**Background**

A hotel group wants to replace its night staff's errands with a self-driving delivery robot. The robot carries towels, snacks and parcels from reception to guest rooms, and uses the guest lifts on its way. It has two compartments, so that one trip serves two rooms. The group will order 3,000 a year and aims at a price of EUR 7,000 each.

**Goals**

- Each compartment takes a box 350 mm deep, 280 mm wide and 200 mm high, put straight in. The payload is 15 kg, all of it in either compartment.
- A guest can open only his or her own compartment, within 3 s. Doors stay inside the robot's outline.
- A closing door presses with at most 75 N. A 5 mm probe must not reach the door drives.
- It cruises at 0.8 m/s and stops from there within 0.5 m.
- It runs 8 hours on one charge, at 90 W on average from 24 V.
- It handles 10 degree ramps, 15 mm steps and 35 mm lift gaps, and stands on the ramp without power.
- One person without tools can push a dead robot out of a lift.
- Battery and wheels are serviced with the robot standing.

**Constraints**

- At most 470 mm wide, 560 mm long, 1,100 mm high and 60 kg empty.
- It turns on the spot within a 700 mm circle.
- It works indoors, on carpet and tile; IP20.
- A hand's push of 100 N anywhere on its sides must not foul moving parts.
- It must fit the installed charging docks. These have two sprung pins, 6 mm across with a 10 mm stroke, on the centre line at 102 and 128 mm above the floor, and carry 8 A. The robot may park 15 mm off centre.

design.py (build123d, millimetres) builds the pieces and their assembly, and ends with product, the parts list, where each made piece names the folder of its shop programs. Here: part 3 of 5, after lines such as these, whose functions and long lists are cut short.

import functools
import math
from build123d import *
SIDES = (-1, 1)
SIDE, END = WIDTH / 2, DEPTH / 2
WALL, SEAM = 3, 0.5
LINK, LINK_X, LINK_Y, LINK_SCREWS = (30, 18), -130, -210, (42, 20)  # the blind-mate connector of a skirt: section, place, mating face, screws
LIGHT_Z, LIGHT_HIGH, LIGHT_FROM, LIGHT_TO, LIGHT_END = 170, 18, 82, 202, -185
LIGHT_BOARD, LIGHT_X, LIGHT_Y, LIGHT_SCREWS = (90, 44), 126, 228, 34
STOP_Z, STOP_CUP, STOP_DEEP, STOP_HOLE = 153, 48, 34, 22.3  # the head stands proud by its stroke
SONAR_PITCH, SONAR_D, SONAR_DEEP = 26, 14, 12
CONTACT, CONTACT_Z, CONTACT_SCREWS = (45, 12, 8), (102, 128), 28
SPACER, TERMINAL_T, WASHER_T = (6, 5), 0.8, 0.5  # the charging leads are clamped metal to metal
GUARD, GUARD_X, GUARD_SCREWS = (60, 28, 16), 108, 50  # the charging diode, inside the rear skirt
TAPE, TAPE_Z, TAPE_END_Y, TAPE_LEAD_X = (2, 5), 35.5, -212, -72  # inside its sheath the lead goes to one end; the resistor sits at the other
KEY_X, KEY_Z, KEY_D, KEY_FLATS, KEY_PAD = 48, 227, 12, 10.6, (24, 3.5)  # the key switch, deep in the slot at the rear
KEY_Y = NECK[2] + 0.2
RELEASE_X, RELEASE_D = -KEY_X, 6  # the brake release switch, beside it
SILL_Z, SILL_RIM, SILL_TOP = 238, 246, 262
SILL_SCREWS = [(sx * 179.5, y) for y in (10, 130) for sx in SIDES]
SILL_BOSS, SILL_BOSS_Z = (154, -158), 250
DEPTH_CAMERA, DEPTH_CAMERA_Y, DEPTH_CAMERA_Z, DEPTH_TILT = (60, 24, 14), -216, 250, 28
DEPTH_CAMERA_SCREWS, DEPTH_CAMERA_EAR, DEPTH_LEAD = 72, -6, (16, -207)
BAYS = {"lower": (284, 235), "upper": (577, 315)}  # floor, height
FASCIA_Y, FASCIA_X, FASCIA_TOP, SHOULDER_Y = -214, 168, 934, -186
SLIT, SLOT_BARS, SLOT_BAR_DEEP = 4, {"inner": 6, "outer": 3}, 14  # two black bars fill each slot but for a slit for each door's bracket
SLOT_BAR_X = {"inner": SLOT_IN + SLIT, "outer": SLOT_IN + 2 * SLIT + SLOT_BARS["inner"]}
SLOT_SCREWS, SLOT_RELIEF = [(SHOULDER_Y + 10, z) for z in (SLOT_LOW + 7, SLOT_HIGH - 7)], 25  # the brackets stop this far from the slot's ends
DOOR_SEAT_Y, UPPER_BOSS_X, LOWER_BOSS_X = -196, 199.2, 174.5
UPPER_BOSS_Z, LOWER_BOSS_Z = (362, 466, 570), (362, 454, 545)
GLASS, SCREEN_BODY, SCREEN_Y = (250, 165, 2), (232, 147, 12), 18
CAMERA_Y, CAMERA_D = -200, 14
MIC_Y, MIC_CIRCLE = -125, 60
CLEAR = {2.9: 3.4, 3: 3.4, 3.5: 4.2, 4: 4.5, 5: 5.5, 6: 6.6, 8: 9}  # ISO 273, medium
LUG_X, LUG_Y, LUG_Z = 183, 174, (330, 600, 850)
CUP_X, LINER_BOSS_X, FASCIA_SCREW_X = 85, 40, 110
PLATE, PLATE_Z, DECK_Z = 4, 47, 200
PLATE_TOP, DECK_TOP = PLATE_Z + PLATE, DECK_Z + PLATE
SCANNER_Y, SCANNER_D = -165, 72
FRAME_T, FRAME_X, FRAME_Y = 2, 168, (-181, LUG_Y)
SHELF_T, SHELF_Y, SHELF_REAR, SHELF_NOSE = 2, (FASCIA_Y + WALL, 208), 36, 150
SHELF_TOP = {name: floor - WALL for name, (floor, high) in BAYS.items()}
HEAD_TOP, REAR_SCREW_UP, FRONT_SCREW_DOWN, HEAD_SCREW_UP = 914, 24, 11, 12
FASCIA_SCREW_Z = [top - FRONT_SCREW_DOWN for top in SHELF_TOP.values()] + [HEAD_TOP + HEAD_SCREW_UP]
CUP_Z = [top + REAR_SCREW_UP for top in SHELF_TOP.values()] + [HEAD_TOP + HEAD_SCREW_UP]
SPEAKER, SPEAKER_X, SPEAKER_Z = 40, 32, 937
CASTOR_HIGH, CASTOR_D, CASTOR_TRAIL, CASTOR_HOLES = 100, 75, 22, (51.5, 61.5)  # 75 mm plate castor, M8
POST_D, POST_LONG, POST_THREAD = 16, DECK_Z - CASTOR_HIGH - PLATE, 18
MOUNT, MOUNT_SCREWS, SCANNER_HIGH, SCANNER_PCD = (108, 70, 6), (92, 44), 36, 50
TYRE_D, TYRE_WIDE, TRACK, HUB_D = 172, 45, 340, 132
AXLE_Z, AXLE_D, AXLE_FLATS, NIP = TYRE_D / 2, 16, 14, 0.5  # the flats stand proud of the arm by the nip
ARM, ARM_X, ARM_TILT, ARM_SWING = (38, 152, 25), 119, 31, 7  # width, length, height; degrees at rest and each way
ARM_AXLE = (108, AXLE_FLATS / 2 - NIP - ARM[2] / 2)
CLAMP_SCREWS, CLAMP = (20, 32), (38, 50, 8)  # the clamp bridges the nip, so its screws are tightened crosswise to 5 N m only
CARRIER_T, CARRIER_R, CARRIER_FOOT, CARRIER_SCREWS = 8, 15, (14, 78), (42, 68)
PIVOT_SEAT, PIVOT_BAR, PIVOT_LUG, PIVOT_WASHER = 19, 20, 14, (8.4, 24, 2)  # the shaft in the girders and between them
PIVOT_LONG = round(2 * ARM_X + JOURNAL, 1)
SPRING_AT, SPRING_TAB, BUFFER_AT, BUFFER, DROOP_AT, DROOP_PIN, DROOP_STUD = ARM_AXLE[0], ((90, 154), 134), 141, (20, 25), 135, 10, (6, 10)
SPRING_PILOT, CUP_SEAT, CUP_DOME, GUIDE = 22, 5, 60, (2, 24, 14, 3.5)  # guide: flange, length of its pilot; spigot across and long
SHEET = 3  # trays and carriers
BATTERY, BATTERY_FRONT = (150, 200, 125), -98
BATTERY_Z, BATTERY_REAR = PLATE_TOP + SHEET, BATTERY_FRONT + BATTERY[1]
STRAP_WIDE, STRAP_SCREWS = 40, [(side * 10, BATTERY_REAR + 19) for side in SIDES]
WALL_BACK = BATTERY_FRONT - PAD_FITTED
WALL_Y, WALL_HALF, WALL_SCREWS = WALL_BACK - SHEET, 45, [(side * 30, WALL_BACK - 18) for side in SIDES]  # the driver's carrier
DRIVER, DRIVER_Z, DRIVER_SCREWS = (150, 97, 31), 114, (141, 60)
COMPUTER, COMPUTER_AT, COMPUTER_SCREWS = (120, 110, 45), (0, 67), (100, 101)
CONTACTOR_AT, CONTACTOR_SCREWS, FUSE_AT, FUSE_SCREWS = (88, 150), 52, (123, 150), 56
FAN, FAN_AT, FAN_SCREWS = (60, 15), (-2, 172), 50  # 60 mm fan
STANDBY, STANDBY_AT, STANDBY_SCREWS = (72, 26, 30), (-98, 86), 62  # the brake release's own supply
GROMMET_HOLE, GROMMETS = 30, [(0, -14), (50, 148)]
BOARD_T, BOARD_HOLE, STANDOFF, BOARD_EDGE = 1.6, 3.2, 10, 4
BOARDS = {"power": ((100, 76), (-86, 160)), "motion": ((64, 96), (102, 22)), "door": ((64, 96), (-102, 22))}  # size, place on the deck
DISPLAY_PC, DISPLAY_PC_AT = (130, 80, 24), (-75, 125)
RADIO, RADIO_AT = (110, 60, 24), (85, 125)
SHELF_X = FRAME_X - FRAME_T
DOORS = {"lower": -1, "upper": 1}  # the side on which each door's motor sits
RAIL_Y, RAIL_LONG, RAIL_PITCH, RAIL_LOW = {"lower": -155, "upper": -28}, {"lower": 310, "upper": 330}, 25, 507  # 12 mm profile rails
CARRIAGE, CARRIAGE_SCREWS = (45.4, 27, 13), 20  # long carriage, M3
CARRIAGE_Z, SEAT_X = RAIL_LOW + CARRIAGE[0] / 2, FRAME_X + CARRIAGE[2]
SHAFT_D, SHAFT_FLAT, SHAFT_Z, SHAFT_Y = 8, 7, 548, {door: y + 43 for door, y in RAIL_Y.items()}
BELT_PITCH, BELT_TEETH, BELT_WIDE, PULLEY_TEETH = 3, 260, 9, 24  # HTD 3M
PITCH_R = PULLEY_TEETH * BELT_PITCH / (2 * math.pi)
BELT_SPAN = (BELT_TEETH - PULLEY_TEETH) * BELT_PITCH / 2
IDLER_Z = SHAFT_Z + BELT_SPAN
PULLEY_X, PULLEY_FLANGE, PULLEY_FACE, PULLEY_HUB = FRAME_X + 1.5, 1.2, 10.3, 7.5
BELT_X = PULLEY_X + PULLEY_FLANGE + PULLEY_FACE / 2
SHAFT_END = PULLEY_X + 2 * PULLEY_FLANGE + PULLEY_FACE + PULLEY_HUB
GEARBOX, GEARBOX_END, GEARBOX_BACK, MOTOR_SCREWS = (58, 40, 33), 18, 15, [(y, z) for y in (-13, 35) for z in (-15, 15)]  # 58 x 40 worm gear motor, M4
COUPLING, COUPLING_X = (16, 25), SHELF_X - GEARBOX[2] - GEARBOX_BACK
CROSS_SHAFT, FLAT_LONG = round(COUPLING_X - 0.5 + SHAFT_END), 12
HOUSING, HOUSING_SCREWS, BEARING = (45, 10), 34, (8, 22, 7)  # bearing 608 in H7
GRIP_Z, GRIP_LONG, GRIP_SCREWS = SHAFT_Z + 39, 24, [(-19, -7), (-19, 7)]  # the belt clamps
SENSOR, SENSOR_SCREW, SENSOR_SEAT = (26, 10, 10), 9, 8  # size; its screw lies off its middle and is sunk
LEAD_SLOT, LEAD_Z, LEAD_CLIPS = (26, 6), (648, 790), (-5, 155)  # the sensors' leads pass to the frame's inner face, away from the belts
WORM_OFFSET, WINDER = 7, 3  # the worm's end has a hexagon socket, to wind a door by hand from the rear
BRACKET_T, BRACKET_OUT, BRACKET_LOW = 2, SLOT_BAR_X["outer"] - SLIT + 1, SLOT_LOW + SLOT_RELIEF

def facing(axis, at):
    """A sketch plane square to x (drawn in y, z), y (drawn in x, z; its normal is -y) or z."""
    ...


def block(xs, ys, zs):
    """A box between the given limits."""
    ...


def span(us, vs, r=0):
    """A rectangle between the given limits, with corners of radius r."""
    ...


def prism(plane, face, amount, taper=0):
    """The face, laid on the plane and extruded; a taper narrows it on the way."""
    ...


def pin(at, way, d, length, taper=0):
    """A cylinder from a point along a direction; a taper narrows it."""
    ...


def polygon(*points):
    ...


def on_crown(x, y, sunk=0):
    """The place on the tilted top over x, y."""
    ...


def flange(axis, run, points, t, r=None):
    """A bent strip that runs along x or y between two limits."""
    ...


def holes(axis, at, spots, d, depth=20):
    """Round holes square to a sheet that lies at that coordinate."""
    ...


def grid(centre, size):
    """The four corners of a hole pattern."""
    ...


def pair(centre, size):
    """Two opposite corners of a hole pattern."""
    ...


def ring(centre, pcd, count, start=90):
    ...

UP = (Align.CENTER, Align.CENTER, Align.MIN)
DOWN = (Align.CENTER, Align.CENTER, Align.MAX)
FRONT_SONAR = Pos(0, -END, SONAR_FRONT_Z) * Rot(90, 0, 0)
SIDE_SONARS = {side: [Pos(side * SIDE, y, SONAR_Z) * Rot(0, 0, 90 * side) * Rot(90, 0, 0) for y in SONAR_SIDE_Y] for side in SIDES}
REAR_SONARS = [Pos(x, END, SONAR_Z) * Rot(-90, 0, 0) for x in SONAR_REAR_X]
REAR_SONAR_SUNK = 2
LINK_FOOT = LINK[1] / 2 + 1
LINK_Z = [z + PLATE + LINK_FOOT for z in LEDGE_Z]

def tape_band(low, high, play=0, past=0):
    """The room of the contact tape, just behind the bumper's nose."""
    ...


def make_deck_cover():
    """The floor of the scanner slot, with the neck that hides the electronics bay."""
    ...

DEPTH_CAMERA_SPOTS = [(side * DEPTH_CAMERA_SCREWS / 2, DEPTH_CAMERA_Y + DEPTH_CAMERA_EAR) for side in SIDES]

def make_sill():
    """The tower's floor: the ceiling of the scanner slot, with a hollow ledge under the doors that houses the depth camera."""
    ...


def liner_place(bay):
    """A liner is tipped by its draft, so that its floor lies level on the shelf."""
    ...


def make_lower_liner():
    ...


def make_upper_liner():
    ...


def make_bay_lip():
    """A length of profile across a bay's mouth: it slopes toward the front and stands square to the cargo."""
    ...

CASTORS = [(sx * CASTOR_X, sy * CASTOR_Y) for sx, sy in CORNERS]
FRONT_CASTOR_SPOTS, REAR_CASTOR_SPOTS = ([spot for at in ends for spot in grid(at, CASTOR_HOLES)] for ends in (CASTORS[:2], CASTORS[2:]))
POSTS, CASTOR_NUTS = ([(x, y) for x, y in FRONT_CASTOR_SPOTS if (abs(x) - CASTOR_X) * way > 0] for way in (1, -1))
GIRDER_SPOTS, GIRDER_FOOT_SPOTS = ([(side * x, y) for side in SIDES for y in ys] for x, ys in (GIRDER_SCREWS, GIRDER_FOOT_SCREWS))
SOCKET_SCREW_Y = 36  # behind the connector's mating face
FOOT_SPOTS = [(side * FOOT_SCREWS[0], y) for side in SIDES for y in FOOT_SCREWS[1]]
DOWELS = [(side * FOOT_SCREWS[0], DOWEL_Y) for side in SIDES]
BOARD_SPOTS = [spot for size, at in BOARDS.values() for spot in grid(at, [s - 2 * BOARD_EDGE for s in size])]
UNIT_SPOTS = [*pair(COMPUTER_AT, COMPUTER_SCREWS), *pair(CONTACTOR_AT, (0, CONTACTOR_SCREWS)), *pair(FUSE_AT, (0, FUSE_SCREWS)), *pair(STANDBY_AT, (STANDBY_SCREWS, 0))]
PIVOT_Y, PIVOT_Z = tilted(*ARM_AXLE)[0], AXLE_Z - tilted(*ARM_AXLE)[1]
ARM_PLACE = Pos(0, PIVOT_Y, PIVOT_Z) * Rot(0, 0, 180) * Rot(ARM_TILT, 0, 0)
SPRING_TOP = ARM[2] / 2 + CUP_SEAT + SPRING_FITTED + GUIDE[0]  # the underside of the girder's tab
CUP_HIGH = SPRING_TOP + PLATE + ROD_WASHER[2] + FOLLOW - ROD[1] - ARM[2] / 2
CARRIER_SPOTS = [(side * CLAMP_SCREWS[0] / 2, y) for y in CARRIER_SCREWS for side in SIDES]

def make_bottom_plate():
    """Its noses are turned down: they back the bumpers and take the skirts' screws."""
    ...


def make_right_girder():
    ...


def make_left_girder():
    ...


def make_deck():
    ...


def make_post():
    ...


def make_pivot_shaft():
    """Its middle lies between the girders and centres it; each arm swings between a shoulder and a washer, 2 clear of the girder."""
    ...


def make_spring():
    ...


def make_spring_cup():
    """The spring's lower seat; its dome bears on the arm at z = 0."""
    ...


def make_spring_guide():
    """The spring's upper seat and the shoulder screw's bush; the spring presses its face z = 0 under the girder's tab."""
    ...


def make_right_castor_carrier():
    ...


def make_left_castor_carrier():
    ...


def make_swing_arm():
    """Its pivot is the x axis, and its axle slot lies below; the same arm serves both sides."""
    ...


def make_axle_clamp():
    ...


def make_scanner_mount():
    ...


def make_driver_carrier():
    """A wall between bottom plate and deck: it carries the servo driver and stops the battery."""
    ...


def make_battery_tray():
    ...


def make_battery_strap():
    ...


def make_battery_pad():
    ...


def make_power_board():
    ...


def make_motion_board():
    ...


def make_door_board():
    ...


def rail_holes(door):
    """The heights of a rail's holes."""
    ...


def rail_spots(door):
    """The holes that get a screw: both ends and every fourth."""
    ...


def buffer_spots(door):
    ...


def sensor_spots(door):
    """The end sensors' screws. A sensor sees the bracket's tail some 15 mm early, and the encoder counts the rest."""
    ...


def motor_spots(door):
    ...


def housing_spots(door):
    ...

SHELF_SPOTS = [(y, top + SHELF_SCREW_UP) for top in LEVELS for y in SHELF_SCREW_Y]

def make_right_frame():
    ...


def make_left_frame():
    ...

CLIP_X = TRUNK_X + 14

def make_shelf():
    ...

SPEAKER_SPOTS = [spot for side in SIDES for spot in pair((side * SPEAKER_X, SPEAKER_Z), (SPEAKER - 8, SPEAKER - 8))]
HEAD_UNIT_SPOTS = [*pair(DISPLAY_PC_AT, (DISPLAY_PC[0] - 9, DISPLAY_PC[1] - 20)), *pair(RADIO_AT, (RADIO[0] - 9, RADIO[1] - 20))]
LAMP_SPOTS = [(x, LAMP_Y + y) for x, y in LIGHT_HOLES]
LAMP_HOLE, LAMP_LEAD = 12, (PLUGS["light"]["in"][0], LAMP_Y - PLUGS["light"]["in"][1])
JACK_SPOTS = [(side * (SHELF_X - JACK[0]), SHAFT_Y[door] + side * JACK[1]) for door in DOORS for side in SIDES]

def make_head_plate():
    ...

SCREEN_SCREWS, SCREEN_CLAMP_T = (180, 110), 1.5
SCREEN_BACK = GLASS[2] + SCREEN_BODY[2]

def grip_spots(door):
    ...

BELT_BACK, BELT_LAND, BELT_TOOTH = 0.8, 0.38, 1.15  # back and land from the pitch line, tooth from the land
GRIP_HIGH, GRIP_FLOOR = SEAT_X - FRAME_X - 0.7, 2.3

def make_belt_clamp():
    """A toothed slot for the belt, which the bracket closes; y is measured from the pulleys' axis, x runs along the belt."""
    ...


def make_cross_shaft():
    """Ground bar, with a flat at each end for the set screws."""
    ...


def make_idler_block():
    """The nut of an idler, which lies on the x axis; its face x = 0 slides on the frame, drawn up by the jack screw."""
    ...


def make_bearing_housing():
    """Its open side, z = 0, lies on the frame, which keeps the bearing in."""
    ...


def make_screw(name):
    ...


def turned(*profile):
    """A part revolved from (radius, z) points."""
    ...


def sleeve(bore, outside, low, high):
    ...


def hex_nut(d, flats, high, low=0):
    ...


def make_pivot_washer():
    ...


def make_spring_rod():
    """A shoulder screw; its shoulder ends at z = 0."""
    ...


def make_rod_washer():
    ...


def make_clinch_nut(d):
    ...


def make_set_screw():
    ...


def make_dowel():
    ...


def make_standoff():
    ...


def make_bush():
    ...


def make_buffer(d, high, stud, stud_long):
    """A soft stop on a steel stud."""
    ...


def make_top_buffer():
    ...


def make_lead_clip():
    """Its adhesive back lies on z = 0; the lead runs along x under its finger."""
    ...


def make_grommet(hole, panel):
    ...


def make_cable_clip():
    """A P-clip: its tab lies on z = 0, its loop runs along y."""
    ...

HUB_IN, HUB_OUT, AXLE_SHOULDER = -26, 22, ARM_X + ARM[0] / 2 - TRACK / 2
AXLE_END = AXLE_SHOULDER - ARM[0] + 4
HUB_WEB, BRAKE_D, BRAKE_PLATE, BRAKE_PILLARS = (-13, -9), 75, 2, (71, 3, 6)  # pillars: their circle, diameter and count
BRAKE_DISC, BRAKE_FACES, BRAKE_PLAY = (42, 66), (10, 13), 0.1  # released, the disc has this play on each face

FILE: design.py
def make_hub_stator():
    back, front = HUB_WEB
    with BuildPart() as stator:
        add(turned((3.5, AXLE_END), (AXLE_D / 2, AXLE_END), (AXLE_D / 2, AXLE_SHOULDER), (10, AXLE_SHOULDER), (10, HUB_IN - 1), (8.45, HUB_IN - 1), (8.45, -14), (11, -14), (11, back), (40, back), (40, front), (11, front), (11, 8), (8.45, 8), (8.45, 18.5), (0, 18.5), (0, -18), (3.5, -18)))
        with BuildSketch(Plane.XY.offset(-12)):  # 27 wound teeth
            Circle(42)
            Circle(38, mode=Mode.SUBTRACT)
            with PolarLocations(48.5, 27):
                Rectangle(15, 8)
        extrude(amount=22)
        for side in SIDES:
            add(block((-AXLE_D, AXLE_D), (side * AXLE_FLATS / 2, side * AXLE_D), (AXLE_END, AXLE_SHOULDER)), mode=Mode.SUBTRACT)
    return stator.part


def make_hub_rotor():
    """Rim with its magnet ring, and both covers with their bearing seats."""
    r = HUB_D / 2
    with BuildPart() as rotor:
        add(turned((9, HUB_IN), (24, HUB_IN), (r - 8, -21), (r, -21), (r, 19), (r - 8, 19), (24, HUB_OUT), (0, HUB_OUT), (0, 19.5), (17.5, 19.5), (17.5, 9), (21, 9), (21, 17), (56.8, 15), (56.8, -17), (21, -20), (21, -14.5), (17.5, -14.5), (17.5, -24.5), (9, -24.5)))
        add(holes("z", 19, ring((0, 0), HUB_D - 9, 6), 5, 3), mode=Mode.SUBTRACT)
        add(holes("z", HUB_OUT, ring((0, 0), 60, 2), 8, 4), mode=Mode.SUBTRACT)  # the plugs over the brake's release screws
    return rotor.part


def make_hub_brake():
    """Coil, springs and armature on the stator's web, and a counter plate on pillars: they grip the disc on both faces."""
    armature, plate = BRAKE_FACES[0] - BRAKE_PLAY, BRAKE_FACES[1] + BRAKE_PLAY
    circle, pillar, count = BRAKE_PILLARS
    with BuildPart() as brake:
        add(turned((11, HUB_WEB[1]), (BRAKE_D / 2, HUB_WEB[1]), (BRAKE_D / 2, armature), (22, armature), (22, 8), (11, 8)))
        with BuildSketch(Plane.XY.offset(armature)):
            with PolarLocations(circle / 2, count):
                Circle(pillar / 2)
        extrude(amount=plate - armature)
        add(sleeve(44, BRAKE_D, plate, plate + BRAKE_PLATE))
    return brake.part


def make_brake_disc():
    """Splined on the outer cover's bearing seat."""
    return sleeve(*BRAKE_DISC, *BRAKE_FACES)


def make_hub_bearing():
    return sleeve(17, 35, 0, 10)


def make_tyre():
    r, half = TYRE_D / 2, TYRE_WIDE / 2
    with BuildPart() as tyre:
        add(sleeve(HUB_D, TYRE_D, -half, half))
        fillet(tyre.edges().filter_by(GeomType.CIRCLE).group_by(SortBy.RADIUS)[-1], 9)
        add([sleeve(2 * r - 3, 2 * r + 2, z - 1, z + 1) for z in (-7, 7)], mode=Mode.SUBTRACT)
    return tyre.part


# The castor hangs under z = 0 and trails toward +y.
CASTOR_AXLE = (0, CASTOR_TRAIL, CASTOR_D / 2 - CASTOR_HIGH)


def make_castor_plate():
    with BuildPart() as plate:
        with BuildSketch():
            RectangleRounded(67, 77, 6)
            with GridLocations(*CASTOR_HOLES, 2, 2):
                Circle(4.1, mode=Mode.SUBTRACT)
        extrude(amount=-2.5)
        add(turned((0, -2.5), (18, -2.5), (23, -6.9), (5, -6.9), (5, -14.2), (7.4, -14.2), (5, -16.5), (0, -16.5)))  # upper race and king pin
    return plate.part


def make_castor_fork():
    _, y, z = CASTOR_AXLE
    with BuildPart() as fork_:
        add(flange("y", (-30, 50), [(-17.25, z - 15), (-17.25, -12.75), (17.25, -12.75), (17.25, z - 15)], 2.5))
        with BuildSketch(Plane.YZ):
            add(polygon((-24, -11), (24, -11), (24, -20), (y + 10, z), (y + 6, z - 9), (y - 7, z - 9), (-24, -20)))
        extrude(amount=30, both=True, mode=Mode.INTERSECT)
        add(sleeve(10.2, 48, -11.5, -7))
        Cylinder(5.1, 40, mode=Mode.SUBTRACT)
        add([pin((-22, y, z), (1, 0, 0), 8, 44), pin((18.5, y, z), (1, 0, 0), 13, 5), pin((-18.5, y, z), (-1, 0, 0), 13, 5)])
    return fork_.part


def make_castor_wheel():
    r = CASTOR_D / 2
    half = [(9, 15.8), (9, 5), (r - 12, 5), (r - 11, 12.5), (r - 4, 12.5), (r - 1, 11), (r, 8.5)]
    return turned((4.1, 15.8), *half, *[(u, -v) for u, v in half[::-1]], (4.1, -15.8))


def rail_section(length, play):
    w, n, h = 6 + play, 5 + play, 8
    half = [(w, -play), (w, 0.45 * h), (n, 0.58 * h), (n, 0.68 * h), (w, 0.8 * h), (w, h + play)]
    return prism(Plane.YZ.offset(-length / 2), polygon(*half, *[(-u, v) for u, v in half[::-1]]), length)


def make_rail(door):
    """It lies on z = 0 and runs along x."""
    with BuildPart() as rail:
        add(rail_section(RAIL_LONG[door], 0))
        with Locations((0, 0, 8)):
            with GridLocations(RAIL_PITCH, 1, len(rail_holes(door)), 1):
                CounterBoreHole(1.75, 3, 4.5)
    return rail.part


def make_carriage():
    long, wide, high = CARRIAGE
    with BuildPart() as carriage:
        add([block((-16.2, 16.2), (-wide / 2, wide / 2), (3, high)), block((-long / 2, long / 2), (0.4 - wide / 2, wide / 2 - 0.4), (3, high - 0.5))])
        add(rail_section(long, 0.1), mode=Mode.SUBTRACT)
        add(holes("z", high, grid((0, 0), (CARRIAGE_SCREWS, CARRIAGE_SCREWS)), 3, 7), mode=Mode.SUBTRACT)
    return carriage.part


# Drive parts lie along z, which points outward through the side frame.
MOTOR_LONG, MOTOR_D, ENCODER_LONG = 52, 31.5, 9
MOTOR_TAIL = GEARBOX[0] - GEARBOX_END + MOTOR_LONG + ENCODER_LONG


def make_gear_motor():
    """Worm gearbox, with the motor and its Hall encoder toward +x."""
    long, wide, high = GEARBOX
    with BuildPart() as motor:
        add(prism(Plane.XY, span((-GEARBOX_END, long - GEARBOX_END), (-wide / 2, wide / 2), 3), -high))
        Cylinder(6.5, 1, align=UP)
        add([pin((long - GEARBOX_END, WORM_OFFSET, -high / 2), (1, 0, 0), MOTOR_D, MOTOR_LONG), pin((MOTOR_TAIL, WORM_OFFSET, -high / 2), (-1, 0, 0), MOTOR_D - 4, ENCODER_LONG)])
        with BuildSketch(Plane.YZ.offset(MOTOR_TAIL)):
            with Locations((WORM_OFFSET, -high / 2)):
                RegularPolygon(WINDER / 2, 6, major_radius=False)
        extrude(amount=-5, mode=Mode.SUBTRACT)
        Cylinder(SHAFT_D / 2 + 0.05, 3 * high, mode=Mode.SUBTRACT)
        add(holes("z", 0, MOTOR_SCREWS, 4, 12), mode=Mode.SUBTRACT)
    return motor.part


def make_motor_shaft():
    low, high = -GEARBOX[2] - GEARBOX_BACK, SHAFT_END - SHELF_X
    with BuildPart() as shaft:
        add(pin((0, 0, low), (0, 0, 1), SHAFT_D, high - low))
        chamfer(shaft.edges().filter_by(GeomType.CIRCLE), 0.4)
        for z in (low, high):
            add(block((SHAFT_FLAT - SHAFT_D / 2, SHAFT_D), (-SHAFT_D, SHAFT_D), (z - FLAT_LONG, z + FLAT_LONG)), mode=Mode.SUBTRACT)
    return shaft.part


COUPLING_SCREWS = (-6.5, 6.5)


def make_coupling():
    d, long = COUPLING
    with BuildPart() as coupling:
        add(sleeve(SHAFT_D, d, -long / 2, long / 2))
        add([pin((0, 0, z), (1, 0, 0), 4, d) for z in COUPLING_SCREWS], mode=Mode.SUBTRACT)
    return coupling.part


PULLEY_WIDE = 2 * PULLEY_FLANGE + PULLEY_FACE
PULLEY_SCREW = PULLEY_WIDE + PULLEY_HUB / 2


def toothed_wheel(bore):
    r = PITCH_R - BELT_LAND
    groove = [(r, -1.15), (r - 1.28, -0.7), (r - 1.28, 0.7), (r, 1.15)]
    turns = [2 * math.pi * (k + 0.5) / PULLEY_TEETH for k in range(PULLEY_TEETH)]
    with BuildPart(mode=Mode.PRIVATE) as wheel:
        with BuildSketch():
            add(polygon(*[(u * math.cos(a) - v * math.sin(a), u * math.sin(a) + v * math.cos(a)) for a in turns for u, v in groove]))
            Circle(r, mode=Mode.INTERSECT)
        extrude(amount=PULLEY_WIDE)
        add([pin((0, 0, z), (0, 0, 1), 26, PULLEY_FLANGE) for z in (0, PULLEY_WIDE - PULLEY_FLANGE)])
        Cylinder(bore / 2, 3 * PULLEY_WIDE, mode=Mode.SUBTRACT)
    return wheel.part

def make_pulley():
    with BuildPart() as pulley:
        add([toothed_wheel(SHAFT_D), sleeve(SHAFT_D, 16, PULLEY_WIDE, PULLEY_WIDE + PULLEY_HUB)])
        add(pin((0, 0, PULLEY_SCREW), (1, 0, 0), 4, 10), mode=Mode.SUBTRACT)
    return pulley.part


def make_idler():
    return toothed_wheel(9.1)


IDLER_LONG = 16


def make_idler_sleeve():
    """The inner rings of the idler's two bearings, with their spacers."""
    gap = PULLEY_X - FRAME_X
    return turned((2.55, 0), (6, 0), (6, gap - 0.1), (4.5, gap - 0.1), (4.5, gap + PULLEY_WIDE + 0.1), (6, gap + PULLEY_WIDE + 0.1), (6, IDLER_LONG), (2.55, IDLER_LONG))


def on_belt(s, out):
    """The point that lies s along the belt and out beyond its pitch line; the pulleys are at x = 0 and x = BELT_SPAN."""
    side, s = (1, s) if s < BELT_TEETH * BELT_PITCH / 2 else (-1, s - BELT_TEETH * BELT_PITCH / 2)
    a = max(s - BELT_SPAN, 0) / PITCH_R
    x, y = min(s, BELT_SPAN) - BELT_SPAN / 2 + (PITCH_R + out) * math.sin(a), (PITCH_R + out) * math.cos(a)
    return BELT_SPAN / 2 + side * x, side * y


def make_belt():
    tooth = ((-1.05, 0), (-0.45, BELT_TOOTH), (0.45, BELT_TOOTH), (1.05, 0))
    with BuildPart() as belt:
        with BuildSketch(Plane.XY.offset(-BELT_WIDE / 2)):
            with Locations((BELT_SPAN / 2, 0)):
                SlotCenterToCenter(BELT_SPAN, 2 * (PITCH_R + BELT_BACK))
            add(polygon(*[on_belt((k + 0.5) * BELT_PITCH + u, -BELT_LAND - v) for k in range(BELT_TEETH) for u, v in tooth]), mode=Mode.SUBTRACT)
        extrude(amount=BELT_WIDE)
    return belt.part


def make_bearing_inner():
    return sleeve(BEARING[0], 12.5, 0, BEARING[2])


def make_bearing_outer():
    return turned((8, 0), (BEARING[1] / 2, 0), (BEARING[1] / 2, BEARING[2]), (8, BEARING[2]), (8, 6.7), (6.35, 6.7), (6.35, 0.3), (8, 0.3))


def make_end_sensor():
    """Its screw is at the origin."""
    with BuildPart() as sensor:
        with Locations((-SENSOR_SCREW, 0, 0)):
            Box(*SENSOR, align=UP)
        with Locations((0, 0, SENSOR[2])):
            CounterBoreHole(CLEAR[3] / 2, 3.1, SENSOR[2] - SENSOR_SEAT)
    return sensor.part


def make_bumper_tape():
    return tape_band(TAPE_Z, TAPE_Z + TAPE[1], 0.02)


UNIT_BASE, DRIVER_BASE = 2, 4.5


def cased_unit(size, spots, d, ears, fins=0, base=UNIT_BASE):
    """An electronic unit on a flanged base, with cooling fins if it has any."""
    wide, long, high = size
    x, y = wide / 2 - ears[0], long / 2 - ears[1]
    with BuildPart(mode=Mode.PRIVATE) as unit:
        add([prism(Plane.XY, span((-wide / 2, wide / 2), (-long / 2, long / 2), 3), base), prism(Plane.XY, span((-x, x), (-y, y), 3), high)])
        if fins:
            with Locations((0, 0, high)):
                with GridLocations(2 * x / (fins + 1), 1, fins, 1):
                    Box(x / (fins + 1), long, high / 5, align=DOWN, mode=Mode.SUBTRACT)
        add(holes("z", 0, spots, CLEAR[d]), mode=Mode.SUBTRACT)
    return unit.part


def make_computer():
    with BuildPart() as computer:
        add(cased_unit(COMPUTER, grid((0, 0), COMPUTER_SCREWS), 4, (0, 9), 11))
        for side in SIDES:  # supply, Ethernet and USB sockets
            add([block((x - 7, x + 7), (side * 40, side * 50), (14, 25)) for x in (-30, -10, 10, 30)], mode=Mode.SUBTRACT)
    return computer.part


def make_servo_driver():
    with BuildPart() as driver:
        add(cased_unit(DRIVER, grid((0, 0), DRIVER_SCREWS), 4, (9, 0), 13, DRIVER_BASE))
        add([block((x - 10, x + 10), (DRIVER[1] / 2 - 8, DRIVER[1]), (8, 20)) for x in (-52, -26, 0, 26, 52)], mode=Mode.SUBTRACT)  # sockets
    return driver.part


def make_display_computer():
    return cased_unit(DISPLAY_PC, grid((0, 0), (DISPLAY_PC[0] - 9, DISPLAY_PC[1] - 20)), 3, (9, 0), 11)


def make_radio():
    return cased_unit(RADIO, grid((0, 0), (RADIO[0] - 9, RADIO[1] - 20)), 3, (9, 0))


CONTACTOR_HIGH, FUSE_HIGH = 40, 20


def make_contactor():
    with BuildPart() as contactor:
        add(cased_unit((36, CONTACTOR_SCREWS + 10, CONTACTOR_HIGH), pair((0, 0), (0, CONTACTOR_SCREWS)), 4, (0, 10)))
        add([pin((0, y, CONTACTOR_HIGH), (0, 0, 1), 8, 5) for y in (-10, 10)])  # main terminals
    return contactor.part


FUSE_STUDS, FUSE_WAYS = [(-7, -15), (-7, 15)], [(7, y) for y in (-19, -7, 7, 19)]  # main in and out; door branch in and out, charging branch, power board branch


def make_fuse_block():
    """The main fuse lies between two studs; the blade fuses of the charging and power board branches are joined to it inside the block."""
    with BuildPart() as holder:
        add(cased_unit((30, FUSE_SCREWS + 10, FUSE_HIGH), pair((0, 0), (0, FUSE_SCREWS)), 4, (0, 10)))
        add([pin((x, y, FUSE_HIGH), (0, 0, 1), d, 5) for spots, d in ((FUSE_STUDS, 8), (FUSE_WAYS, 5)) for x, y in spots])
        add([block((2, 13), (y - 1.9, y + 1.9), (FUSE_HIGH, FUSE_HIGH + 8)) for y in (-13, 1, 13)])  # blade fuses
    return holder.part


# The blind-mate connector's halves meet at y = 0; the plug comes from -y.
LINK_NOSE, LINK_BACK, SOCKET_LONG = (24, 10, 12), LIGHT_Y + LINK_Y, 22


def make_skirt_plug():
    (wide, high), (across, long, tall) = LINK, LINK_NOSE
    with BuildPart() as plug:
        add([block((-wide / 2, wide / 2), (-LINK_BACK, -0.3), (-high / 2, high / 2)), block((-LINK_SCREWS[0] / 2 - 4, LINK_SCREWS[0] / 2 + 4), (-LINK_BACK, UNIT_BASE - LINK_BACK), (-5, 5))])
        add(block((-across / 2, across / 2), (-1, long), (-tall / 2, tall / 2)))
        chamfer(plug.edges().group_by(Axis.Y)[-1], 1.5)
        add(holes("y", -LINK_BACK, pair((0, 0), (LINK_SCREWS[0], 0)), CLEAR[2.9], 6), mode=Mode.SUBTRACT)
    return plug.part


def make_skirt_socket():
    (wide, high), (across, long, tall) = LINK, LINK_NOSE
    foot = -LINK_FOOT
    with BuildPart() as socket:
        add([block((-wide / 2, wide / 2), (0, SOCKET_LONG), (foot, high / 2)), block((-wide / 2, wide / 2), (0, SOCKET_SCREW_Y + 6), (foot, foot + UNIT_BASE))])
        add(block((-across / 2 - 0.3, across / 2 + 0.3), (0, long + 1), (-tall / 2 - 0.3, tall / 2 + 0.3)), mode=Mode.SUBTRACT)
        add(holes("z", foot, pair((0, SOCKET_SCREW_Y), (LINK_SCREWS[1], 0)), CLEAR[3], 6), mode=Mode.SUBTRACT)
    return socket.part


def make_depth_camera(tilt):
    """It hangs under z = 0; its face, toward -y, looks down by the tilt."""
    (wide, deep, high), brow = DEPTH_CAMERA, 5
    chin = (high - brow) * math.tan(math.radians(tilt))
    with BuildPart() as camera:
        with BuildSketch(Plane.YZ):
            add(polygon((-deep / 2, 0), (-deep / 2, -brow), (chin - deep / 2, -high), (deep / 2, -high), (deep / 2, 0)))
        extrude(amount=wide / 2, both=True)
        with BuildSketch():
            with Locations((0, DEPTH_CAMERA_EAR)):
                SlotCenterToCenter(DEPTH_CAMERA_SCREWS, 9)
                with GridLocations(DEPTH_CAMERA_SCREWS, 1, 2, 1):
                    Circle(CLEAR[2.9] / 2, mode=Mode.SUBTRACT)
        extrude(amount=-UNIT_BASE)
        with Locations(Location((0, chin / 2 - deep / 2, -(brow + high) / 2), (90 + tilt, 0, 0))):  # sender and lens
            with GridLocations(wide / 3, 1, 2, 1):
                Cylinder(3, 1, mode=Mode.SUBTRACT)
    return camera.part


def make_standby_supply():
    return cased_unit(STANDBY, pair((0, 0), (STANDBY_SCREWS, 0)), 4, (10, 0))


def make_charge_guard():
    return cased_unit(GUARD, pair((0, 0), (GUARD_SCREWS, 0)), 2.9, (9, 0))


def make_battery():
    with BuildPart() as battery:
        Box(*BATTERY, align=UP)
        fillet(battery.edges(), 4)
        add(block((32, 62), (BATTERY[1] / 2 - 2, BATTERY[1] / 2 + 6), (58, 82)))  # keyed socket for power and signals
    return battery.part


def make_fan():
    size, deep = FAN
    with BuildPart() as fan:
        with BuildSketch():
            RectangleRounded(size, size, 4)
            Circle(size / 2 - 1.5, mode=Mode.SUBTRACT)
            with GridLocations(FAN_SCREWS, FAN_SCREWS, 2, 2):
                Circle(2.15, mode=Mode.SUBTRACT)
        extrude(amount=deep)
        Cylinder(14.5, deep - 1, align=UP)
        Box(size - 1, 3, 2.4, align=UP)  # struts
        with PolarLocations(20, 7):
            with Locations((0, 0, 8.5)):
                Box(14, 12, 1, rotation=(40, 0, 0))
    return fan.part


def make_scanner():
    r = SCANNER_D / 2
    with BuildPart() as scanner:
        add(turned((0, -10), (8, -10), (8, 0), (r, 0), (r, 16), (r - 2, 18), (r - 3, SCANNER_HIGH - 2), (r - 5, SCANNER_HIGH), (0, SCANNER_HIGH)))
        add([pin((x, y, 0), (0, 0, 1), 3, 6) for x, y in ring((0, 0), SCANNER_PCD, 3)], mode=Mode.SUBTRACT)
    return scanner.part


SONAR_CASE, SONAR_SOCKET = (46, 20, 8), 15


def make_sonar():
    """Sender and receiver on a potted case; their faces lie just under z = 0."""
    with BuildPart() as sonar:
        add(prism(facing("z", -SONAR_DEEP), span((-SONAR_CASE[0] / 2, SONAR_CASE[0] / 2), (-SONAR_CASE[1] / 2, SONAR_CASE[1] / 2), 3), -SONAR_CASE[2]))
        add([pin((side * SONAR_PITCH / 2, 0, -SONAR_DEEP), (0, 0, 1), SONAR_D - 0.6, SONAR_DEEP - 0.4) for side in SIDES])
        Cylinder(CLEAR[2.9] / 2, 50, mode=Mode.SUBTRACT)
        with Locations((0, 0, -SONAR_DEEP - SONAR_CASE[2])):  # keyed sockets: the bus comes in at one and goes on from the other
            with GridLocations(2 * SONAR_SOCKET, 1, 2, 1):
                Box(8, 6, 5, align=UP, mode=Mode.SUBTRACT)
    return sonar.part


# Panel parts: z = 0 is the panel's front.
def make_stop_body():
    return turned((0, -13), (11, -13), (11, 0), (14.75, 0), (14.75, 10), (13.75, 11), (9.2, 11), (9.2, 5), (0, 5))


def make_stop_head():
    with BuildPart() as head:
        add(pin((0, 0, 20), (0, 0, 1), 30, 19))
        fillet(head.edges().group_by(Axis.Z)[-1], 7)
        add(pin((0, 0, 10.2), (0, 0, 1), 18.3, 10))
        add(block((-0.7, 0.7), (-3, 3), (33, 40)), mode=Mode.SUBTRACT)  # the key that releases it goes in here
    return head.part


def make_stop_nut():
    return sleeve(22, 29, -WALL - 6, -WALL)


def make_stop_contacts():
    with BuildPart() as contacts:
        add([block((-14.75, 14.75), (-14.75, 14.75), (-19, -13)), block((-19, 19), (-9.7, 9.7), (-47, -19))])
        add([block((side * 13, side * 20), (y - 2.2, y + 2.2), (-41, -37)) for side in SIDES for y in (-5, 5)], mode=Mode.SUBTRACT)  # wire entries
    return contacts.part


KEY_LONG = 22


def make_key_switch():
    with BuildPart() as switch:
        add(turned((0, -KEY_LONG), (4.5, -KEY_LONG), (4.5, -15), (KEY_D / 2, -15), (KEY_D / 2, 0), (7.5, 0), (7, 1.2), (0, 1.2)))
        add([block((side * KEY_FLATS / 2, side * KEY_D), (-KEY_D, KEY_D), (-KEY_LONG, 0)) for side in SIDES], mode=Mode.SUBTRACT)
        Box(6, 1.5, 10, mode=Mode.SUBTRACT)
    return switch.part


def make_key_nut():
    return hex_nut(KEY_D, 15, 3, -KEY_PAD[1] - 3)


TOGGLE_CASE, TOGGLE_BUSH, TOGGLE_THROW = (13.2, 12.2, 9.7), 9, 25
TOGGLE_PIVOT, TOGGLE_TAIL = TOGGLE_BUSH - KEY_PAD[1] - 2.1, -KEY_PAD[1] - TOGGLE_CASE[2] - 4.2


def make_release_switch():
    """Case, threaded bush and six terminals of a toggle switch."""
    back = -KEY_PAD[1]
    with BuildPart() as switch:
        with Locations((0, 0, back)):
            Box(*TOGGLE_CASE, align=DOWN)
            Cylinder(RELEASE_D / 2, TOGGLE_BUSH, align=UP)
        with Locations((0, 0, TOGGLE_TAIL)):
            with GridLocations(4.7, 4.8, 3, 2):
                Box(0.8, 2, back - TOGGLE_TAIL, align=UP)
        add(pin((0, 0, TOGGLE_PIVOT - 2.3), (0, 0, 1), 4.4, TOGGLE_BUSH), mode=Mode.SUBTRACT)
    return switch.part


def make_release_lever():
    with BuildPart() as lever:
        with Locations(Location((0, 0, TOGGLE_PIVOT), (0, -TOGGLE_THROW / 2, 0))):
            Sphere(2.15)
            Cone(1, 1.5, 12.5, align=UP)
    return lever.part


def make_release_nut():
    return hex_nut(RELEASE_D, 8, 2)


def make_camera():
    r = CAMERA_D / 2
    return turned((0, -22), (r, -22), (r, 0), (r + 2, 0), (r + 1.5, 1), (r - 2, 1), (r - 3, 0.3), (0, 0.6))


def make_camera_nut():
    return hex_nut(CAMERA_D, 19, 3, -WALL - 3)


def make_ring_terminal():
    with BuildPart() as terminal:
        Cylinder(3.5, TERMINAL_T, align=UP)
        add([block((0, 9), (-2, 2), (0, TERMINAL_T)), pin((7, 0, 2.2), (1, 0, 0), 4.2, 8)])
        Cylinder(1.6, 4, mode=Mode.SUBTRACT)
    return terminal.part


def make_screen():
    """Touch glass with the panel behind it; its face is z = 0."""
    with BuildPart() as screen:
        add(prism(Plane.XY, span((-GLASS[0] / 2, GLASS[0] / 2), (-GLASS[1] / 2, GLASS[1] / 2), 3), -GLASS[2]))
        with Locations((0, 0, -GLASS[2])):
            Box(*SCREEN_BODY, align=DOWN)
        add(holes("z", -SCREEN_BACK, grid((0, 0), SCREEN_SCREWS), 3, 12), mode=Mode.SUBTRACT)
        Box(217, 136, 0.2, mode=Mode.SUBTRACT)  # the edge of the lit area
    return screen.part


def make_microphones():
    """The board under its foam pad, which is bonded to the cover at z = 0."""
    with BuildPart() as array:
        Cylinder(MIC_CIRCLE / 2 + 6, 5, align=DOWN)
        add(holes("z", 0, ring((0, 0), MIC_CIRCLE, 6, 0), 4, 6), mode=Mode.SUBTRACT)
    return array.part


def make_antenna():
    with BuildPart() as antenna:
        Box(14, 45, 0.6, align=DOWN)
    return antenna.part


def make_speaker():
    """Its rim lies on z = 0, the magnet above."""
    with BuildPart() as speaker:
        add(prism(Plane.XY, span((-SPEAKER / 2, SPEAKER / 2), (-SPEAKER / 2, SPEAKER / 2), 4), 2))
        add(turned((0, 2), (18, 2), (12, 10), (12, 18), (0, 18)))
        add([turned((0, 0), (16, 0), (5, 6), (0, 5)), *holes("z", 0, grid((0, 0), (SPEAKER - 8, SPEAKER - 8)), CLEAR[3])], mode=Mode.SUBTRACT)
    return speaker.part


# ---------------------------------------------------------------- places

PLACES, STANDARD, NUTS = {}, {}, {}
HERE, TURN, OVER = Location(), Rot(0, 0, 180), Rot(180, 0, 0)
X, Y, Z = Vector(1, 0, 0), Vector(0, 1, 0), Vector(0, 0, 1)
DRIVES = [(door, side) for door in DOORS for side in SIDES]
MOTORS = list(DOORS.items())
IDLE_ENDS = [(door, -side) for door, side in MOTORS]


def copies(name, piece, places):
    """The piece at each of its places, which are noted for the lists in product."""
    PLACES[name] = places
    return [place * piece for place in places]


def screws(name, size, places):
    STANDARD[name] = size
    return copies(name, make_screw(size), places)


def clinch_nuts(name, d, places):
    NUTS[name] = d
    return copies(name, make_clinch_nut(d), places)


def seat(at, z, x=None):
    """The place at a point whose z, and if given x, point that way."""
    return Plane(origin=at, z_dir=z, x_dir=x).location


def on_top(spots, z):
    return [Pos(x, y, z) for x, y in spots]


def under(spots, z):
    return [Pos(x, y, z) * OVER for x, y in spots]


def outward(side, x, spots, along=Y):
    """Places on a face that looks to that side."""
    return [seat((side * x, y, z), side * X, along) for y, z in spots]


def rearward(y, spots):
    return [seat((x, y, z), Y, X) for x, z in spots]


def forward(y, spots):
    return [seat((x, y, z), -Y, X) for x, z in spots]


def on_drives(which, x, spots, along=Y):
    return [place for door, side in which for place in outward(side, x, spots(door), along)]


def inside_frames(which, spots):
    return [place * OVER for place in on_drives(which, SHELF_X, spots)]


def each(places, *steps):
    return [place * step for place in places for step in steps]


def shaft_spot(door):
    return [(SHAFT_Y[door], SHAFT_Z)]


def idler_spot(door):
    return [(SHAFT_Y[door], IDLER_Z)]


def rail_spot(door):
    return [(RAIL_Y[door], RAIL_LOW + RAIL_LONG[door] / 2)]


def carriage_spot(door):
    return [(RAIL_Y[door], CARRIAGE_Z)]


def both_sides(x, heights):
    return [(side * x, z) for z in heights for side in SIDES]


ARMS = [Pos(side * ARM_X, 0, 0) * ARM_PLACE for side in SIDES]
HUBS = [ARM_PLACE * seat((-side * TRACK / 2, *ARM_AXLE), -side * X, side * Y) for side in SIDES]
CLAMPS = each(ARMS, Pos(0, ARM_AXLE[0], ARM_AXLE[1] - AXLE_FLATS / 2 - CLAMP[2]))
CUPS, GUIDES = (each(ARMS, Pos(0, SPRING_AT, z)) for z in (ARM[2] / 2, SPRING_TOP))
SPRINGS = each(CUPS, Pos(0, 0, CUP_SEAT))
TOP_BUFFERS = each(ARMS, Pos(0, BUFFER_AT, SPRING_TOP))
PIVOT_ENDS = [place for side in SIDES for place in outward(side, PIVOT_LONG / 2, [(PIVOT_Y, PIVOT_Z)])]
CASTOR_PLACES = on_top(CASTORS, CASTOR_HIGH)
DRIVER_PLACE = seat((0, WALL_Y, DRIVER_Z), -Y, X)
BOARD_Z = DECK_TOP + STANDOFF
LAMP_Z = HEAD_TOP - SHELF_T - STANDOFF
PULLEYS = on_drives(DRIVES, PULLEY_X, shaft_spot)
COUPLINGS = on_drives(MOTORS, COUPLING_X, shaft_spot)
HOUSINGS = inside_frames(IDLE_ENDS, shaft_spot)
SET_SCREW = Pos(SHAFT_FLAT - SHAFT_D / 2 + 4, 0, 0) * Rot(0, 90, 0)
DOOR_BOSSES = {"lower": both_sides(LOWER_BOSS_X, LOWER_BOSS_Z), "upper": both_sides(UPPER_BOSS_X, UPPER_BOSS_Z)}
SHELF_SCREW_Z = [top + REAR_SCREW_UP for top in SHELF_TOP.values()]
CLIP_SPOTS = [(CLIP_X, z) for z in SHELF_SCREW_Z]
SCREEN_CLAMPS = each([on_crown(0, SCREEN_Y, SCREEN_BACK)], *on_top(pair((0, 0), (SCREEN_SCREWS[0], 0)), 0))
ANTENNAS = [on_crown(x, y, WALL) for x, y in ((-105, -135), (105, -135), (70, -135))]
SKIRTS = [HERE, TURN]
LINKS = [skirt * Pos(LINK_X, LINK_Y, z) for skirt, z in zip(SKIRTS, LINK_Z)]
LIGHTS = each(SKIRTS, *forward(BOARD_T - LIGHT_Y, both_sides(LIGHT_X, [LIGHT_Z])))
SONARS = [FRONT_SONAR, *SIDE_SONARS[-1], *SIDE_SONARS[1], *each(REAR_SONARS, Pos(0, 0, -REAR_SONAR_SUNK))]
CONTACTS = each([TURN], *forward(CONTACT[2] - 0.5 - END, [(0, z) for z in CONTACT_Z]))
SPACERS = each(CONTACTS, OVER)
TERMINALS = [place * Pos(0, 0, SPACER[1]) * turn for place, turn in zip(SPACERS, (TURN, HERE))]
STOP_PLACE, KEY_PLACE = seat((0, STOP_DEEP - END, STOP_Z), -Y, X), seat((KEY_X, KEY_Y, KEY_Z), Y, X)
RELEASE_PLACE = seat((RELEASE_X, KEY_Y, KEY_Z), Y, X)
GUARD_PLACE = seat((-GUARD_X, LIGHT_Y, CONTACT_Z[1]), -Y, -X)
SLOT_PILLARS = [place for side in SIDES for place in outward(side, FRAME_X, SLOT_SCREWS)]
SLOT_BAR_PLACES = {which: [Pos(side * (x + SLOT_BARS[which] / 2), 0, 0) for side in SIDES] for which, x in SLOT_BAR_X.items()}


if __name__ == "__main__":
    assembly = Compound(children=[
        *copies("Bottom plate", make_bottom_plate(), [Pos(0, 0, PLATE_Z)]),  # Bottom plate
        *copies("Left girder", make_left_girder(), [HERE]),  # Left girder
        *copies("Right girder", make_right_girder(), [HERE]),  # Right girder
        *clinch_nuts("Girder nut", 6, under(GIRDER_SPOTS, DECK_Z - PLATE)),  # Girder nut
        *screws("Plate screw", "ISO7380 M5x8", under(GIRDER_FOOT_SPOTS, PLATE_Z - PLATE)),  # Plate screw
        *copies("Pivot shaft", make_pivot_shaft(), [PIVOT_ENDS[0] * OVER]),  # Pivot shaft
        *copies("Pivot washer", make_pivot_washer(), PIVOT_ENDS),  # Pivot washer
        *screws("Pivot screw", "ISO7380 M8x16", each(PIVOT_ENDS, Pos(0, 0, PIVOT_WASHER[2]))),  # Pivot screw
        *copies("Swing arm", make_swing_arm(), ARMS),  # Swing arm
        *copies("Bush", make_bush(), each(ARMS, *[seat((side * ARM[0] / 2, 0, 0), side * X) for side in SIDES])),  # Bush
        *copies("Droop pin", make_buffer(DROOP_PIN, DROOP_PIN, *DROOP_STUD), [arm * seat((side * ARM[0] / 2, DROOP_AT, 0), side * X) for arm, side in zip(ARMS, SIDES)]),  # Droop pin
        *copies("Axle clamp", make_axle_clamp(), CLAMPS),  # Axle clamp
        *screws("Axle screw", "ISO4762 M6x20", each(CLAMPS, *under(grid((0, 0), CLAMP_SCREWS), 0))),  # Axle screw
        *copies("Hub stator", make_hub_stator(), HUBS),  # Hub stator
        *copies("Hub rotor", make_hub_rotor(), HUBS),  # Hub rotor
        *copies("Hub brake", make_hub_brake(), HUBS),  # Hub brake
        *copies("Brake disc", make_brake_disc(), HUBS),  # Brake disc
        *copies("Hub bearing", make_hub_bearing(), each(HUBS, Pos(0, 0, -24.5), Pos(0, 0, 9))),  # Hub bearing
        *copies("Tyre", make_tyre(), HUBS),  # Tyre
        *copies("Spring", make_spring(), SPRINGS),  # Spring
        *copies("Spring cup", make_spring_cup(), CUPS),  # Spring cup
        *copies("Spring guide", make_spring_guide(), GUIDES),  # Spring guide
        *copies("Spring rod", make_spring_rod(), each(CUPS, Pos(0, 0, CUP_HIGH))),  # Spring rod
        *copies("Rod washer", make_rod_washer(), each(GUIDES, Pos(0, 0, PLATE))),  # Rod washer
        *copies("Bump buffer", make_buffer(*BUFFER, 6, 10), each(ARMS, Pos(0, BUFFER_AT, ARM[2] / 2))),  # Bump buffer
        *copies("Top buffer", make_top_buffer(), each(TOP_BUFFERS, OVER)),  # Top buffer
        *screws("Buffer screw", "ISO7380 M6x10", each(TOP_BUFFERS, Pos(0, 0, PLATE))),  # Buffer screw
        *copies("Left castor carrier", make_left_castor_carrier(), [HERE]),  # Left castor carrier
        *copies("Right castor carrier", make_right_castor_carrier(), [HERE]),  # Right castor carrier
        *screws("Rocker screw", "ISO4762 M6x20", each(ARMS, *on_top(CARRIER_SPOTS, ARM[2] / 2 + CARRIER_T))),  # Rocker screw
        *copies("Battery tray", make_battery_tray(), [HERE]),  # Battery tray
        *copies("Battery", make_battery(), [Pos(0, BATTERY_FRONT + BATTERY[1] / 2, BATTERY_Z)]),  # Battery
        *copies("Battery pad", make_battery_pad(), rearward(WALL_BACK, [(0, DRIVER_Z)])),  # Battery pad
        *copies("Battery strap", make_battery_strap(), [HERE]),  # Battery strap
        *screws("Strap screw", "ISO7380 M4x10", on_top(STRAP_SCREWS, BATTERY_Z + SHEET)),  # Strap screw
        *copies("Driver carrier", make_driver_carrier(), [HERE]),  # Driver carrier
        *clinch_nuts("Carrier nut", 4, rearward(WALL_BACK, grid((0, DRIVER_Z), DRIVER_SCREWS)) + under(WALL_SCREWS, DECK_Z - SHEET)),  # Carrier nut
        *screws("Carrier screw", "ISO7380 M4x10", on_top(WALL_SCREWS, BATTERY_Z + SHEET) + on_top(WALL_SCREWS, DECK_TOP)),  # Carrier screw
        *copies("Servo driver", make_servo_driver(), [DRIVER_PLACE]),  # Servo driver
        *screws("Driver screw", "ISO7380 M4x10", each([DRIVER_PLACE], *on_top(grid((0, 0), DRIVER_SCREWS), DRIVER_BASE))),  # Driver screw
        *copies("Deck", make_deck(), [Pos(0, 0, DECK_Z)]),  # Deck
        *clinch_nuts("Foot nut", 8, under(FOOT_SPOTS, DECK_Z)),  # Foot nut
        *screws("Deck screw", "ISO7380 M6x12", on_top(GIRDER_SPOTS, DECK_TOP)),  # Deck screw
        *copies("Post", make_post(), on_top(POSTS, DECK_Z - POST_LONG)),  # Post
        *screws("Post screw", "ISO7380 M8x16", on_top(POSTS, DECK_TOP)),  # Post screw
        *clinch_nuts("Castor nut", 8, on_top(CASTOR_NUTS, CASTOR_HIGH + PLATE)),  # Castor nut
        *copies("Castor plate", make_castor_plate(), CASTOR_PLACES),  # Castor plate
        *copies("Castor fork", make_castor_fork(), CASTOR_PLACES),  # Castor fork
        *copies("Castor wheel", make_castor_wheel(), each(CASTOR_PLACES, seat(CASTOR_AXLE, X))),  # Castor wheel
        *screws("Castor screw", "ISO4017 M8x12", under(CASTOR_NUTS, CASTOR_HIGH - 2.5)),  # Castor screw
        *screws("Castor post screw", "ISO4017 M8x20", under(POSTS, CASTOR_HIGH - 2.5)),  # Castor post screw
        *screws("Rear castor screw", "ISO4017 M8x12", under(REAR_CASTOR_SPOTS, CASTOR_HIGH - 2.5)),  # Rear castor screw
        *copies("Skirt socket", make_skirt_socket(), LINKS),  # Skirt socket
        *screws("Socket screw", "ISO7380 M3x5", each(LINKS, *on_top(pair((0, SOCKET_SCREW_Y), (LINK_SCREWS[1], 0)), UNIT_BASE - LINK_FOOT))),  # Socket screw
        *copies("Scanner mount", make_scanner_mount(), [Pos(0, SCANNER_Y, DECK_Z - MOUNT[2])]),  # Scanner mount
        *screws("Mount screw", "ISO7380 M4x10", under(grid((0, SCANNER_Y), MOUNT_SCREWS), DECK_Z - MOUNT[2])),  # Mount screw
        *copies("Laser scanner", make_scanner(), [Pos(0, SCANNER_Y, DECK_Z)]),  # Laser scanner
        *screws("Scanner screw", "ISO7380 M3x10", under(ring((0, SCANNER_Y), SCANNER_PCD, 3), DECK_Z - MOUNT[2])),  # Scanner screw
        *copies("Dowel", make_dowel(), on_top(DOWELS, DECK_Z)),  # Dowel
        *copies("Grommet", make_grommet(GROMMET_HOLE, PLATE), on_top(GROMMETS, DECK_TOP)),  # Grommet
        *copies("Lamp grommet", make_grommet(LAMP_HOLE, SHELF_T), on_top([LAMP_LEAD], HEAD_TOP)),  # Lamp grommet
        *copies("Navigation computer", make_computer(), [Pos(*COMPUTER_AT, DECK_TOP)]),  # Navigation computer
        *copies("Contactor", make_contactor(), [Pos(*CONTACTOR_AT, DECK_TOP)]),  # Contactor
        *copies("Fuse block", make_fuse_block(), [Pos(*FUSE_AT, DECK_TOP)]),  # Fuse block
        *copies("Standby supply", make_standby_supply(), [Pos(*STANDBY_AT, DECK_TOP)]),  # Standby supply
        *screws("Unit screw", "ISO7380 M4x6", on_top(UNIT_SPOTS, DECK_TOP + UNIT_BASE)),  # Unit screw
        *copies("Fan", make_fan(), [Pos(*FAN_AT, DECK_TOP)]),  # Fan
        *screws("Fan screw", "ISO7380 M4x20", on_top(pair(FAN_AT, (FAN_SCREWS, FAN_SCREWS)), DECK_TOP + FAN[1])),  # Fan screw
        *copies("Standoff", make_standoff(), on_top(BOARD_SPOTS, DECK_TOP) + under(LAMP_SPOTS, HEAD_TOP - SHELF_T)),  # Standoff
        *copies("Power board", make_power_board(), [Pos(*BOARDS["power"][1], BOARD_Z)]),  # Power board
        *copies("Motion board", make_motion_board(), [Pos(*BOARDS["motion"][1], BOARD_Z)]),  # Motion board
        *copies("Door board", make_door_board(), [Pos(*BOARDS["door"][1], BOARD_Z)]),  # Door board
        *screws("Board screw", "ISO7380 M3x6", on_top(BOARD_SPOTS, BOARD_Z + BOARD_T) + under(LAMP_SPOTS, LAMP_Z - BOARD_T)),  # Board screw
        *copies("Deck cover", make_deck_cover(), [HERE]),  # Deck cover
        *copies("Depth camera", make_depth_camera(DEPTH_TILT), [Pos(0, DEPTH_CAMERA_Y, DEPTH_CAMERA_Z)]),  # Depth camera
        *screws("Depth camera screw", "TAPPING 2.9x9.5", under(DEPTH_CAMERA_SPOTS, DEPTH_CAMERA_Z - UNIT_BASE)),  # Depth camera screw
        *copies("Sill", make_sill(), [HERE]),  # Sill
        *screws("Sill screw", "ISO7380 M4x45", on_top(SILL_SCREWS, SILL_Z + WALL)),  # Sill screw
        *copies("Left frame", make_left_frame(), [HERE]),  # Left frame
        *copies("Right frame", make_right_frame(), [HERE]),  # Right frame

        *clinch_nuts("Shelf nut", 4, [place for side in SIDES for place in outward(side, FRAME_X, SHELF_SPOTS)]),  # Shelf nut
        *clinch_nuts("Shell nut", 4, forward(FRAME_Y[1] - FRAME_T, both_sides(LUG_X, LUG_Z))),  # Shell nut
        *clinch_nuts("Buffer nut", 4, inside_frames(DRIVES, buffer_spots)),  # Buffer nut
        *clinch_nuts("Rail nut", 3, inside_frames(DRIVES, rail_spots)),  # Rail nut
        *clinch_nuts("Sensor nut", 3, inside_frames(MOTORS, sensor_spots)),  # Sensor nut
        *screws("Foot screw", "ISO7380 M8x12", on_top(FOOT_SPOTS, DECK_TOP + FRAME_T)),  # Foot screw
        *screws("Tab screw", "TAPPING 3.5x9.5", on_top(both_sides(SILL_BOSS[0], [SILL_BOSS[1]]), SILL_BOSS_Z + FRAME_T)),  # Tab screw
        *copies("Shelf", make_shelf(), [Pos(0, 0, top) for top in SHELF_TOP.values()]),  # Shelf
        *copies("Head plate", make_head_plate(), [Pos(0, 0, HEAD_TOP)]),  # Head plate
        *screws("Shelf screw", "ISO7380 M4x6", [place * OVER for spot in SHELF_SPOTS for side in SIDES for place in outward(side, SHELF_X - SHELF_T, [spot])]),  # Shelf screw
        *clinch_nuts("Front clinch nut", 4, rearward(SHELF_Y[0] + SHELF_T, both_sides(FASCIA_SCREW_X, FASCIA_SCREW_Z))),  # Front clinch nut
        *clinch_nuts("Rear clinch nut", 4, forward(SHELF_Y[1] - SHELF_T, both_sides(CUP_X, CUP_Z))),  # Rear clinch nut
        *clinch_nuts("Clip clinch nut", 4, forward(SHELF_Y[1] - SHELF_T, CLIP_SPOTS)),  # Clip clinch nut
        *clinch_nuts("Head nut", 3, under(HEAD_UNIT_SPOTS, HEAD_TOP - SHELF_T) + on_top(LAMP_SPOTS, HEAD_TOP) + rearward(SHELF_Y[1], SPEAKER_SPOTS)),  # Head nut
        *copies("Cable clip", make_cable_clip(), rearward(SHELF_Y[1], CLIP_SPOTS)),  # Cable clip
        *screws("Clip screw", "ISO7380 M4x8", rearward(SHELF_Y[1] + 2.4, CLIP_SPOTS)),  # Clip screw
        *copies("Lower rail", make_rail("lower"), on_drives(DRIVES[:2], FRAME_X, rail_spot, Z)),  # Lower rail
        *copies("Upper rail", make_rail("upper"), on_drives(DRIVES[2:], FRAME_X, rail_spot, Z)),  # Upper rail
        *copies("Lower carriage", make_carriage(), on_drives(DRIVES[:2], FRAME_X, carriage_spot, Z)),  # Lower carriage
        *copies("Upper carriage", make_carriage(), on_drives(DRIVES[2:], FRAME_X, carriage_spot, Z)),  # Upper carriage
        *screws("Rail screw", "ISO4762 M3x8", on_drives(DRIVES, FRAME_X + 3.5, rail_spots)),  # Rail screw
        *copies("Door buffer", make_buffer(10, 10, 4, 4), on_drives(DRIVES, FRAME_X, buffer_spots)),  # Door buffer
        *copies("Door motor", make_gear_motor(), on_drives(MOTORS, SHELF_X, shaft_spot)),  # Door motor
        *copies("Motor shaft", make_motor_shaft(), on_drives(MOTORS, SHELF_X, shaft_spot)),  # Motor shaft
        *screws("Motor screw", "ISO7380 M4x6", on_drives(MOTORS, FRAME_X, motor_spots)),  # Motor screw
        *copies("Coupling", make_coupling(), COUPLINGS),  # Coupling
        *copies("Coupling screw", make_set_screw(), each(COUPLINGS, *[Pos(0, 0, z) * SET_SCREW for z in COUPLING_SCREWS])),  # Coupling screw
        *copies("Cross shaft", make_cross_shaft(), each(COUPLINGS, Pos(0, 0, -0.5) * OVER)),  # Cross shaft
        *copies("Bearing housing", make_bearing_housing(), HOUSINGS),  # Bearing housing
        *copies("Bearing outer ring", make_bearing_outer(), HOUSINGS),  # Bearing outer ring
        *copies("Bearing inner ring", make_bearing_inner(), HOUSINGS),  # Bearing inner ring
        *screws("Housing screw", "ISO7380 M3x10", on_drives(IDLE_ENDS, FRAME_X, housing_spots)),  # Housing screw
        *copies("Pulley", make_pulley(), PULLEYS),  # Pulley
        *copies("Pulley screw", make_set_screw(), each(PULLEYS, Pos(0, 0, PULLEY_SCREW) * SET_SCREW)),  # Pulley screw
        *copies("Idler", make_idler(), on_drives(DRIVES, PULLEY_X, idler_spot)),  # Idler
        *copies("Idler sleeve", make_idler_sleeve(), on_drives(DRIVES, FRAME_X, idler_spot)),  # Idler sleeve
        *screws("Idler screw", "ISO7380 M5x25", on_drives(DRIVES, FRAME_X + IDLER_LONG, idler_spot)),  # Idler screw
        *copies("Idler block", make_idler_block(), [seat((side * SHELF_X, SHAFT_Y[door], IDLER_Z), Z, side * X) for door, side in DRIVES]),  # Idler block
        *screws("Jack screw", "ISO7380 M4x16", on_top(JACK_SPOTS, HEAD_TOP)),  # Jack screw
        *copies("Belt", make_belt(), on_drives(DRIVES, BELT_X, shaft_spot, Z)),  # Belt
        *copies("Belt clamp", make_belt_clamp(), [seat((side * (SEAT_X - GRIP_HIGH), SHAFT_Y[door], GRIP_Z), side * X, -side * Z) for door, side in DRIVES]),  # Belt clamp
        *screws("Belt clamp screw", "TAPPING 2.9x9.5", on_drives(DRIVES, SEAT_X + BRACKET_T, grip_spots)),  # Belt clamp screw
        *copies("End sensor", make_end_sensor(), on_drives(MOTORS, FRAME_X, sensor_spots, Z)),  # End sensor
        *screws("Sensor screw", "ISO7380 M3x12", on_drives(MOTORS, FRAME_X + SENSOR_SEAT, sensor_spots)),  # Sensor screw
        *copies("Lead clip", make_lead_clip(), inside_frames(MOTORS, lambda door: [(y, z) for y in LEAD_CLIPS if y > SHAFT_Y[door] for z in LEAD_Z])),  # Lead clip
        *copies("Lower liner", make_lower_liner(), [liner_place("lower")]),  # Lower liner
        *copies("Upper liner", make_upper_liner(), [liner_place("upper")]),  # Upper liner
        *copies("Bay lip", make_bay_lip(), [Pos(0, FASCIA_Y + SEAM, floor) for floor, high in BAYS.values()]),  # Bay lip
